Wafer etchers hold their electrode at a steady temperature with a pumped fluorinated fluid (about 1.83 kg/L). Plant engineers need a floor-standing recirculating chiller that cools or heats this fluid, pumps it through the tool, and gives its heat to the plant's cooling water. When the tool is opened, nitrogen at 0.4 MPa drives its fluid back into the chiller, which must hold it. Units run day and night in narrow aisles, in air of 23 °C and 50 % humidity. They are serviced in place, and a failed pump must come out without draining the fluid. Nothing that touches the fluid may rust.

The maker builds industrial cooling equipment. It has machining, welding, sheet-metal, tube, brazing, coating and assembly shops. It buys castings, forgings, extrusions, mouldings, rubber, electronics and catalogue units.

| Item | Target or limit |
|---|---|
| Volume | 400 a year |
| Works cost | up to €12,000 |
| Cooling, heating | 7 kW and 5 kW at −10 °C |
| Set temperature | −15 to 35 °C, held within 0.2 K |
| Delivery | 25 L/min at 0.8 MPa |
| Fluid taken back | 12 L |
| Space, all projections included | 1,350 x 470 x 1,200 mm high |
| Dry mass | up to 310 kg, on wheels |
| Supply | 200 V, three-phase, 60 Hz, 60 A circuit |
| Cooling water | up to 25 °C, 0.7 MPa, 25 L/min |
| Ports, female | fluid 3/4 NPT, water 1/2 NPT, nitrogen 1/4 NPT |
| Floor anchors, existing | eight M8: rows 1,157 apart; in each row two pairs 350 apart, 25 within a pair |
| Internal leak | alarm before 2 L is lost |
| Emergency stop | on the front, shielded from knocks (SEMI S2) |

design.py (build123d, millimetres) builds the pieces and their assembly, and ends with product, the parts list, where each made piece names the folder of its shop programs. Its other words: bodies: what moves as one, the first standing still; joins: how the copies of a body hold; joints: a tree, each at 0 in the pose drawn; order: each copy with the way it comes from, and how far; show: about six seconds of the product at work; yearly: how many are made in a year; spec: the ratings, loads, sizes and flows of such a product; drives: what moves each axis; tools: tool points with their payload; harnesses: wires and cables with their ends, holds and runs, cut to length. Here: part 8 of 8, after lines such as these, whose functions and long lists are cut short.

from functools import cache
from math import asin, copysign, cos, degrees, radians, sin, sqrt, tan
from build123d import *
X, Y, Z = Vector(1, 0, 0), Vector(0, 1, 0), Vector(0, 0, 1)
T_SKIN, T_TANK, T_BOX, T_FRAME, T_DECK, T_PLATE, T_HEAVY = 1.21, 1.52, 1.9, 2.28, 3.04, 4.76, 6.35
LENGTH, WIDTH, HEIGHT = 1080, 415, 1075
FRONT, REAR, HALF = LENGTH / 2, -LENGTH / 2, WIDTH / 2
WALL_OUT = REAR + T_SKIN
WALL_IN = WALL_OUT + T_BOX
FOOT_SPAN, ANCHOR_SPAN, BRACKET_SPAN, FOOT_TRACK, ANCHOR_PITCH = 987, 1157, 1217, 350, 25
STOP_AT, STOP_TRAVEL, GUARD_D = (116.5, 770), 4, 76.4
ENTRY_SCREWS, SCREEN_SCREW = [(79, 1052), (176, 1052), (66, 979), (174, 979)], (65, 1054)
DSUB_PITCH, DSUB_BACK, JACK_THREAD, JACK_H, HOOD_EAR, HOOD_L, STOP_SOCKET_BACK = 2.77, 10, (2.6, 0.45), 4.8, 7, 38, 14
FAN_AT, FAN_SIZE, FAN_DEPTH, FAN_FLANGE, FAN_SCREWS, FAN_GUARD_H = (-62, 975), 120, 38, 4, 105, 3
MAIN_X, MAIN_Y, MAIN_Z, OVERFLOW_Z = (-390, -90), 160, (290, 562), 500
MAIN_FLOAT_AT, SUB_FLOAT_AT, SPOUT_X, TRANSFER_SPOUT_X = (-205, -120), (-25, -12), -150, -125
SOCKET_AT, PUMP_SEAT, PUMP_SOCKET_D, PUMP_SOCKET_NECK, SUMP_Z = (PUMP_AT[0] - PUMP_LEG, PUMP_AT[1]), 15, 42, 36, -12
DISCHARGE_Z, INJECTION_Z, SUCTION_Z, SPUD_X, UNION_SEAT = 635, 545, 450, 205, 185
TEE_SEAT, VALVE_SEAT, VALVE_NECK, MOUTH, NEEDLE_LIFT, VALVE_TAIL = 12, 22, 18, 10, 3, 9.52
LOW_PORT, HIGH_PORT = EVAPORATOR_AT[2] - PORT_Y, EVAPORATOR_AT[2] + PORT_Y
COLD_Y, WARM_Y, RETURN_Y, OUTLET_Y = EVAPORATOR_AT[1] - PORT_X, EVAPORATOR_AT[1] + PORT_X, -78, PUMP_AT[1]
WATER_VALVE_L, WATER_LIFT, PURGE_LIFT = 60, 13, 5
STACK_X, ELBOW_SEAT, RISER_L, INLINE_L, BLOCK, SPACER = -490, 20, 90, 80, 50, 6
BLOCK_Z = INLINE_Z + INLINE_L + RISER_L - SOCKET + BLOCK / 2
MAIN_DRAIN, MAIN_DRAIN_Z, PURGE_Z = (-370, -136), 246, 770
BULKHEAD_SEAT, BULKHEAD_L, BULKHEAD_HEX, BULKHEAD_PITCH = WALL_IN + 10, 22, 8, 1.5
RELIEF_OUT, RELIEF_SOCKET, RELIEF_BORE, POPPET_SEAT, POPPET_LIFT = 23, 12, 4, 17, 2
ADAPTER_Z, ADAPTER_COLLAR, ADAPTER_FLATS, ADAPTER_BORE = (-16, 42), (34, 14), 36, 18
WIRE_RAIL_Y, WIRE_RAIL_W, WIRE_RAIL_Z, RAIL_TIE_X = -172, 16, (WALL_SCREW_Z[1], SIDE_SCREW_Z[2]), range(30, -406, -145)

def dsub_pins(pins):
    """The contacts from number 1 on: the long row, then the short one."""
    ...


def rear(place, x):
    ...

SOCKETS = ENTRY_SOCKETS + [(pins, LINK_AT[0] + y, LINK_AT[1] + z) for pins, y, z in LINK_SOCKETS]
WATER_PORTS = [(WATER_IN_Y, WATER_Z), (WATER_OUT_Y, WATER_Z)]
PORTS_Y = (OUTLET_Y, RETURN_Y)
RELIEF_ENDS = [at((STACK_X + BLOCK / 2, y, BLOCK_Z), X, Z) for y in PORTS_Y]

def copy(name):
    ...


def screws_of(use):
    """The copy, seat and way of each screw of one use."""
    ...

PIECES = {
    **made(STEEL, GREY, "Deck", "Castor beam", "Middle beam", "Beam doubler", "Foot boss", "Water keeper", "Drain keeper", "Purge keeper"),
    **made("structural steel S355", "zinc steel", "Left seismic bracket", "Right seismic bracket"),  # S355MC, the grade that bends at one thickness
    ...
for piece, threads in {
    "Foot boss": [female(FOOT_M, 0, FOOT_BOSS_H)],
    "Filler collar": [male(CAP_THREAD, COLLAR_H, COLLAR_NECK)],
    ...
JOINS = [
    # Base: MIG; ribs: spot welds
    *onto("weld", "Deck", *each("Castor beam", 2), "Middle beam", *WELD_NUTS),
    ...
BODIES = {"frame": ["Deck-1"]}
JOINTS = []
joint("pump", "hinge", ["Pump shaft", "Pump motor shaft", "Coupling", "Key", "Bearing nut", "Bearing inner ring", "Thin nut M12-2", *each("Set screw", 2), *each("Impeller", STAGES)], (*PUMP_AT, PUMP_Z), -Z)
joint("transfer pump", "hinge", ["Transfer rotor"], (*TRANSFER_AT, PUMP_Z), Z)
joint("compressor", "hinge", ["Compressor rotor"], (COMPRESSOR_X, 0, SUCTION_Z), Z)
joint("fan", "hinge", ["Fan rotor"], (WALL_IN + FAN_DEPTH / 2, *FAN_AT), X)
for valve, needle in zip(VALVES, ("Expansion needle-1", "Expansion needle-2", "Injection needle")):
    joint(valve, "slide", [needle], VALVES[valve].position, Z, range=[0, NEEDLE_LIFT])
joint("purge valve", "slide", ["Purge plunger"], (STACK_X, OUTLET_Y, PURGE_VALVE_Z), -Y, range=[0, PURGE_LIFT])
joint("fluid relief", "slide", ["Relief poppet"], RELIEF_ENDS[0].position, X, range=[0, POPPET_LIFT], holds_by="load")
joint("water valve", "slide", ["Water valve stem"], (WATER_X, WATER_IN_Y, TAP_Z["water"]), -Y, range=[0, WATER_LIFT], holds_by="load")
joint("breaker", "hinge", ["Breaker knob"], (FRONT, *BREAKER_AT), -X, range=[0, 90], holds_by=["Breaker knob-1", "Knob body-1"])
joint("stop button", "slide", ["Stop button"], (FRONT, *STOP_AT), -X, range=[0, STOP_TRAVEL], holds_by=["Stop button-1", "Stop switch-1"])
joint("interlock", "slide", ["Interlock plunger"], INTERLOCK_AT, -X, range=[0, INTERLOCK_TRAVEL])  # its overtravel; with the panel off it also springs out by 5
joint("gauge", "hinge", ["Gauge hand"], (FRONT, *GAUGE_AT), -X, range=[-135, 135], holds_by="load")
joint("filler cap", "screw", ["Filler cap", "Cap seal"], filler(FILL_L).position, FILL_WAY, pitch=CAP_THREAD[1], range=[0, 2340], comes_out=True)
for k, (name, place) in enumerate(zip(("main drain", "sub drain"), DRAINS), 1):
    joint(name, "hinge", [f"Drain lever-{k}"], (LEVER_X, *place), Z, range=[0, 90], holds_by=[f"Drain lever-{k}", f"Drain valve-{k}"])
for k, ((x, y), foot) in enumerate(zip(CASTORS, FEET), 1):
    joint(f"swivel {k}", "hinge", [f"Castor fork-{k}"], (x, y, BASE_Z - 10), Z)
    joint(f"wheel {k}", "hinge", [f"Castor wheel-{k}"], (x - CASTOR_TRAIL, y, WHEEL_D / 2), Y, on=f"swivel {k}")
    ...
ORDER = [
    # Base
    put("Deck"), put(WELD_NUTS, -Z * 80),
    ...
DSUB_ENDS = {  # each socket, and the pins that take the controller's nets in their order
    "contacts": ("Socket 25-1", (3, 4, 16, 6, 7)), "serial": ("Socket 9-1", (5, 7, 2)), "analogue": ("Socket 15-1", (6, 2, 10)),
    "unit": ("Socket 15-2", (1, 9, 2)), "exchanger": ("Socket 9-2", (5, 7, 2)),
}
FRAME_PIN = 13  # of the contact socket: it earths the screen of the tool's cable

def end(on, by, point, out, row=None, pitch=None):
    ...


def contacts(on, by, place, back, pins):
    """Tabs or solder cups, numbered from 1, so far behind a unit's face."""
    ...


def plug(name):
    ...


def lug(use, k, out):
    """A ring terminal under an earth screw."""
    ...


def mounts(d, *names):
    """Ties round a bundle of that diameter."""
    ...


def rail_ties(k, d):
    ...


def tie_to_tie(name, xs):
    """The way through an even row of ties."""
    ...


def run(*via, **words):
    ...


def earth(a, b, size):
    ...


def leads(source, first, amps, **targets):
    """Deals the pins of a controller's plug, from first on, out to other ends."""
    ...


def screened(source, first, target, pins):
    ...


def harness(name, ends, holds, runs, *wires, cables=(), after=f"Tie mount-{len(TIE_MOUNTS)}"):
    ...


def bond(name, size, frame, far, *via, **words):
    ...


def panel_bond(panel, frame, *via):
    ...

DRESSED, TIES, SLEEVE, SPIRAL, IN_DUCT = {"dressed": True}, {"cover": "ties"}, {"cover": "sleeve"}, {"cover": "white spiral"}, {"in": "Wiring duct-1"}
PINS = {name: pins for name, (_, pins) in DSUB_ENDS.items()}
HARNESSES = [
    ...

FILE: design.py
    harness("Rear panel",
            {"fan": plug("fan"), "remote": plug("remote"), "link": plug("link"), "motor": end("Fan frame", "lead", (WALL_IN + FAN_DEPTH, FAN_AT[0] + 42, FAN_AT[1] + 53), X),
             "screen": end(screws_of("screens")[0][0], "ring M4", (WALL_IN, *SCREEN_SCREW), -Y, X),
             **{name: contacts(socket, "solder", rear(place, WALL_OUT), DSUB_BACK, dsub_pins(pins)) for (name, (socket, _)), (pins, *place) in zip(DSUB_ENDS.items(), SOCKETS)}},
            {**rail_ties(2, 12), **mounts(12, "roof front", "roof rear", "cross left", "cross right")},
            [run("link", 115, (325, -36, 1034), "roof front"), run("remote", 62, "roof front"), run("fan", 65, (243, -22, 1032), "roof rear"),
             run("roof front", 43.5, "roof rear", 250, (160, -70, 1032), (105, -150, 1010), *tie_to_tie("rail", RAIL_TIE_X), 105, "cross left", 120.5, "cross right", **SPIRAL),
             run("cross left", 120, (-470, -40, 1025), "motor", **SLEEVE),
             run("cross right", 145, (-480, 90, 1020), "contacts", **TIES), run("cross right", 125, (-482, 72, 1018), "serial"), run("cross right", 100, "analogue"),
             run("cross right", 225, (-450, 55, 995), (-452, 100, 940), (-490, 127, 916), "unit", **TIES), run("cross right", 210, (-452, 50, 998), (-446, 75, 950), (-485, 85, 914), "exchanger"),
             run("screen", 125, (-520, 42, 1054), (-505, 90, 1048), "contacts")],
            leads("fan", 1, 0.3, motor=3), leads("remote", 4, 0.02, contacts=PINS["contacts"]), leads("link", 4, 0.02, unit=PINS["unit"]), earth("screen", f"contacts.{FRAME_PIN}", "AWG22"),
            cables=[screened(source, first, name, PINS[name]) for source, first, name in (("remote", 1, "analogue"), ("remote", 9, "serial"), ("link", 1, "exchanger"))]),
    bond("Frame", "16 mm2", lug("earth back", 4, -Z), lug("earth frame", 0, Y), 152, (398, -96, 984), (374, -120, 1010)),
    panel_bond("Left panel", lug("earth panels", 0, -Z), 200, (165, -190, 770)),
    panel_bond("Right panel", lug("earth panels", 1, -Z), 200, (165, 190, 770)),
    panel_bond("Rear panel", lug("earth panels", 2, -Y), 100, (-505, 145, 855)),
    panel_bond("Lower front panel", lug("earth panels", 3, -Y), 200, (480, 110, 590), (510, 95, 545)),
    panel_bond("Top panel", lug("earth panels", 4, Y), 220, (10, 40, 1030)),
    panel_bond("Upper front panel", lug("earth front", 1, -Z), 400, (445, -18, 1012), (490, 15, 1035), (505, 115, 1045), (520, 140, 1020), (526, 100, 1000)),
]


def drive(name, case, output, rated, peak, speed):
    return {"joint": name, "by": [copy(case), copy(output)], "rated": rated, "peak": peak, "speed": speed, "brake": False}


def running(turns):
    return {"pump": 360 * turns, "compressor": 360 * turns, "fan": 288 * turns}


def flow(medium, bar, start, end, valve=None, opened=0):
    return {"of": medium, "bar": bar, "in": list(start), "out": list(end)} | ({"open": {valve: opened}, "shut": {valve: 0}} if valve else {})


PORT_MOUTH, BULKHEAD_MOUTH = WALL_IN + SPACER - ADAPTER_Z[1], WALL_IN - BULKHEAD_L

product = {
    "name": "Recirculating thermo-chiller",
    "yearly": 400,
    "pieces": PIECES,

    "bodies": BODIES,
    "joins": JOINS,
    "joints": JOINTS,
    "drives": [
        drive("pump", "Pump motor", "Pump motor shaft", 6, 15, 21000),
        drive("compressor", "Compressor", "Compressor rotor", 20, 50, 21000),
        drive("transfer pump", "Transfer pump", "Transfer rotor", 0.13, 0.25, 18000),
        drive("fan", "Fan frame", "Fan rotor", 0.015, 0.03, 16800),
        drive("cooling valve", "Expansion valve-1", "Expansion needle-1", 100, 120, 0.3),
        drive("hot gas valve", "Expansion valve-2", "Expansion needle-2", 100, 120, 0.3),
        drive("injection valve", "Injection valve", "Injection needle", 100, 120, 0.3),
        drive("purge valve", "Purge valve", "Purge plunger", 15, 20, 250),
    ],
    "tools": [{"on": "Main tank shell-1", "at": [sum(MAIN_X) / 2, 0, MAIN_Z[0] + T_TANK], "payload_kg": 40}],  # 22 L of fluorinated fluid
    # Supplies
    #   200 V three-phase, 46 A: from the plant to the 60 A earth-leakage breaker (Mains). Its taps are short, and protected at their far ends (Feed; IEC 60204-1, 7.2.8).
    #   24 V, 6 A: power supply, behind a 3 A protector and before a 4 A fuse (Links, Pumps and supply, Stop and coils). The controller makes 12 V and 5 V, 3 A each.
    #   Earth: from the bar to each motor, the power supply, its 0 V and the frame, and from there to each coated panel.
    # Loads and inputs
    #   Compressor, 32 A: contactor with overload and phase-sequence relay (Compressor).
    #   Pump motor, 9 A: 15 A protector, contactor with overload relay. Transfer pump, 0.4 A: 3 A protector, Relay-2 (Pumps and supply).
    #   Three valve steppers, 12 V 0.3 A; two refrigerant sensors, two thermistors, leak sensor: controller (Refrigerant bay).
    #   Purge solenoid, 24 V 0.2 A: Relay-1. Two Pt100, pressure and flow sensors, level switches: controller (Tanks).
    #   Fan, 24 V 0.3 A, and the five D-subs (Rear panel); display board, 5 V 0.15 A (Stop and coils, Front panel): controller.
    #   The upper front panel comes 250 forward on its service loop and earth lead, and parts at one plug and one spade.
    # Stops
    #   The stop button opens both channels of the safety relay; the panel interlock (Stop and coils) and the stop socket with its jumper plug (Tanks) cut its supply.
    #   It closes again only by the reset key, in series with both contactors' mirror contacts. Its contact feeds all four coils,
    #   those of the contactors through the thermal fuse (Tanks), the compressor's also through the pressure switch (Refrigerant bay).
    #   Behind these guards the controller switches each coil on its live side; the coils' other ends lie on the earthed 0 V.
    "harnesses": HARNESSES,
    "order": ORDER,
    "show": [
        {"move": {"filler cap": 2340, "gauge": -60}, "seconds": 0.8},
        {"move": {"filler cap": 0, "breaker": 90}, "seconds": 1},
        {"move": {"transfer pump": 1440, **running(2)}, "seconds": 0.7, "steady": True},
        {"move": {"cooling valve": NEEDLE_LIFT, "injection valve": 2, "water valve": WATER_LIFT, "gauge": 30, **running(7)}, "seconds": 1.7, "steady": True},
        {"move": {"cooling valve": 0, "hot gas valve": NEEDLE_LIFT, "water valve": 4, "gauge": 0, **running(10)}, "seconds": 1, "steady": True},
        {"move": {"hot gas valve": 0, "injection valve": 0, "purge valve": PURGE_LIFT}, "seconds": 0.4},
        {"move": {"stop button": STOP_TRAVEL, "purge valve": 0, "water valve": 0, "gauge": -60}, "seconds": 0.4},
        {"move": {"breaker": 0}, "seconds": 0.6},
    ],
    "spec": {
        "size": [BRACKET_SPAN, WIDTH, HEIGHT],
        "grams": 276000,
        "volts": 200,
        "watts": 13500,
        "range_c": [-20, 40],
        "bar": 9.5,
        "rpm": 3500,
        "wetted": ["Main tank shell-1", "Sub tank shell-1", "Impeller-1", "Stage casing-1", "Exchanger plate-1", "Outlet block-1", "Return block-1"],
        "meets": ["fluorinated fluid", "water", "R404A", "N2"],
        "loads": [
            {"on": "Pump socket-1", "newtons": 585, "way": [0, 0, -1], "at": [*SOCKET_AT, LOW_PORT + SUMP_Z]},  # 9.5 bar on the pump's nose
            *({"in": copy(name), "bar": bar} for name, bar in (("Discharge pipe", 30), ("Liquid pipe", 30), ("Suction pipe", 16), ("Outlet pipe", 9.5), ("Water inlet pipe", 7), ("Sub tank shell", 0.06))),
        ],
        "flows": [
            flow("water", 7, (WALL_IN, *WATER_PORTS[0]), (WALL_IN, *WATER_PORTS[1]), "water valve", WATER_LIFT),
            flow("fluorinated fluid", 9.5, (*SOCKET_AT, LOW_PORT), (REAR, OUTLET_Y, BLOCK_Z)),
            flow("fluorinated fluid", 2, (REAR, RETURN_Y, BLOCK_Z), (SPOUT_X, WARM_Y, MAIN_Z[0])),
            flow("fluorinated fluid", 13, *(place.position for place in RELIEF_ENDS), "fluid relief", POPPET_LIFT),
            flow("nitrogen", 4, (WALL_IN, OUTLET_Y, PURGE_Z), (STACK_X, OUTLET_Y, BLOCK_Z + BLOCK), "purge valve", PURGE_LIFT),
            flow("R404A", 18, (UNION_SEAT, 0, DISCHARGE_Z), (UNION_SEAT, 0, SUCTION_Z), "cooling valve", NEEDLE_LIFT),
        ],
        "mates": [
            *([f"Port adapter-{k}", "NPT 3/4", [PORT_MOUTH, y, BLOCK_Z], [-1, 0, 0]] for k, y in enumerate(PORTS_Y, 1)),
            *([f"Water port-{k}", "NPT 1/2", [BULKHEAD_MOUTH, *p], [-1, 0, 0]] for k, p in enumerate(WATER_PORTS, 1)),
            ["Purge port-1", "NPT 1/4", [BULKHEAD_MOUTH, OUTLET_Y, PURGE_Z], [-1, 0, 0]],
        ],
    },
}
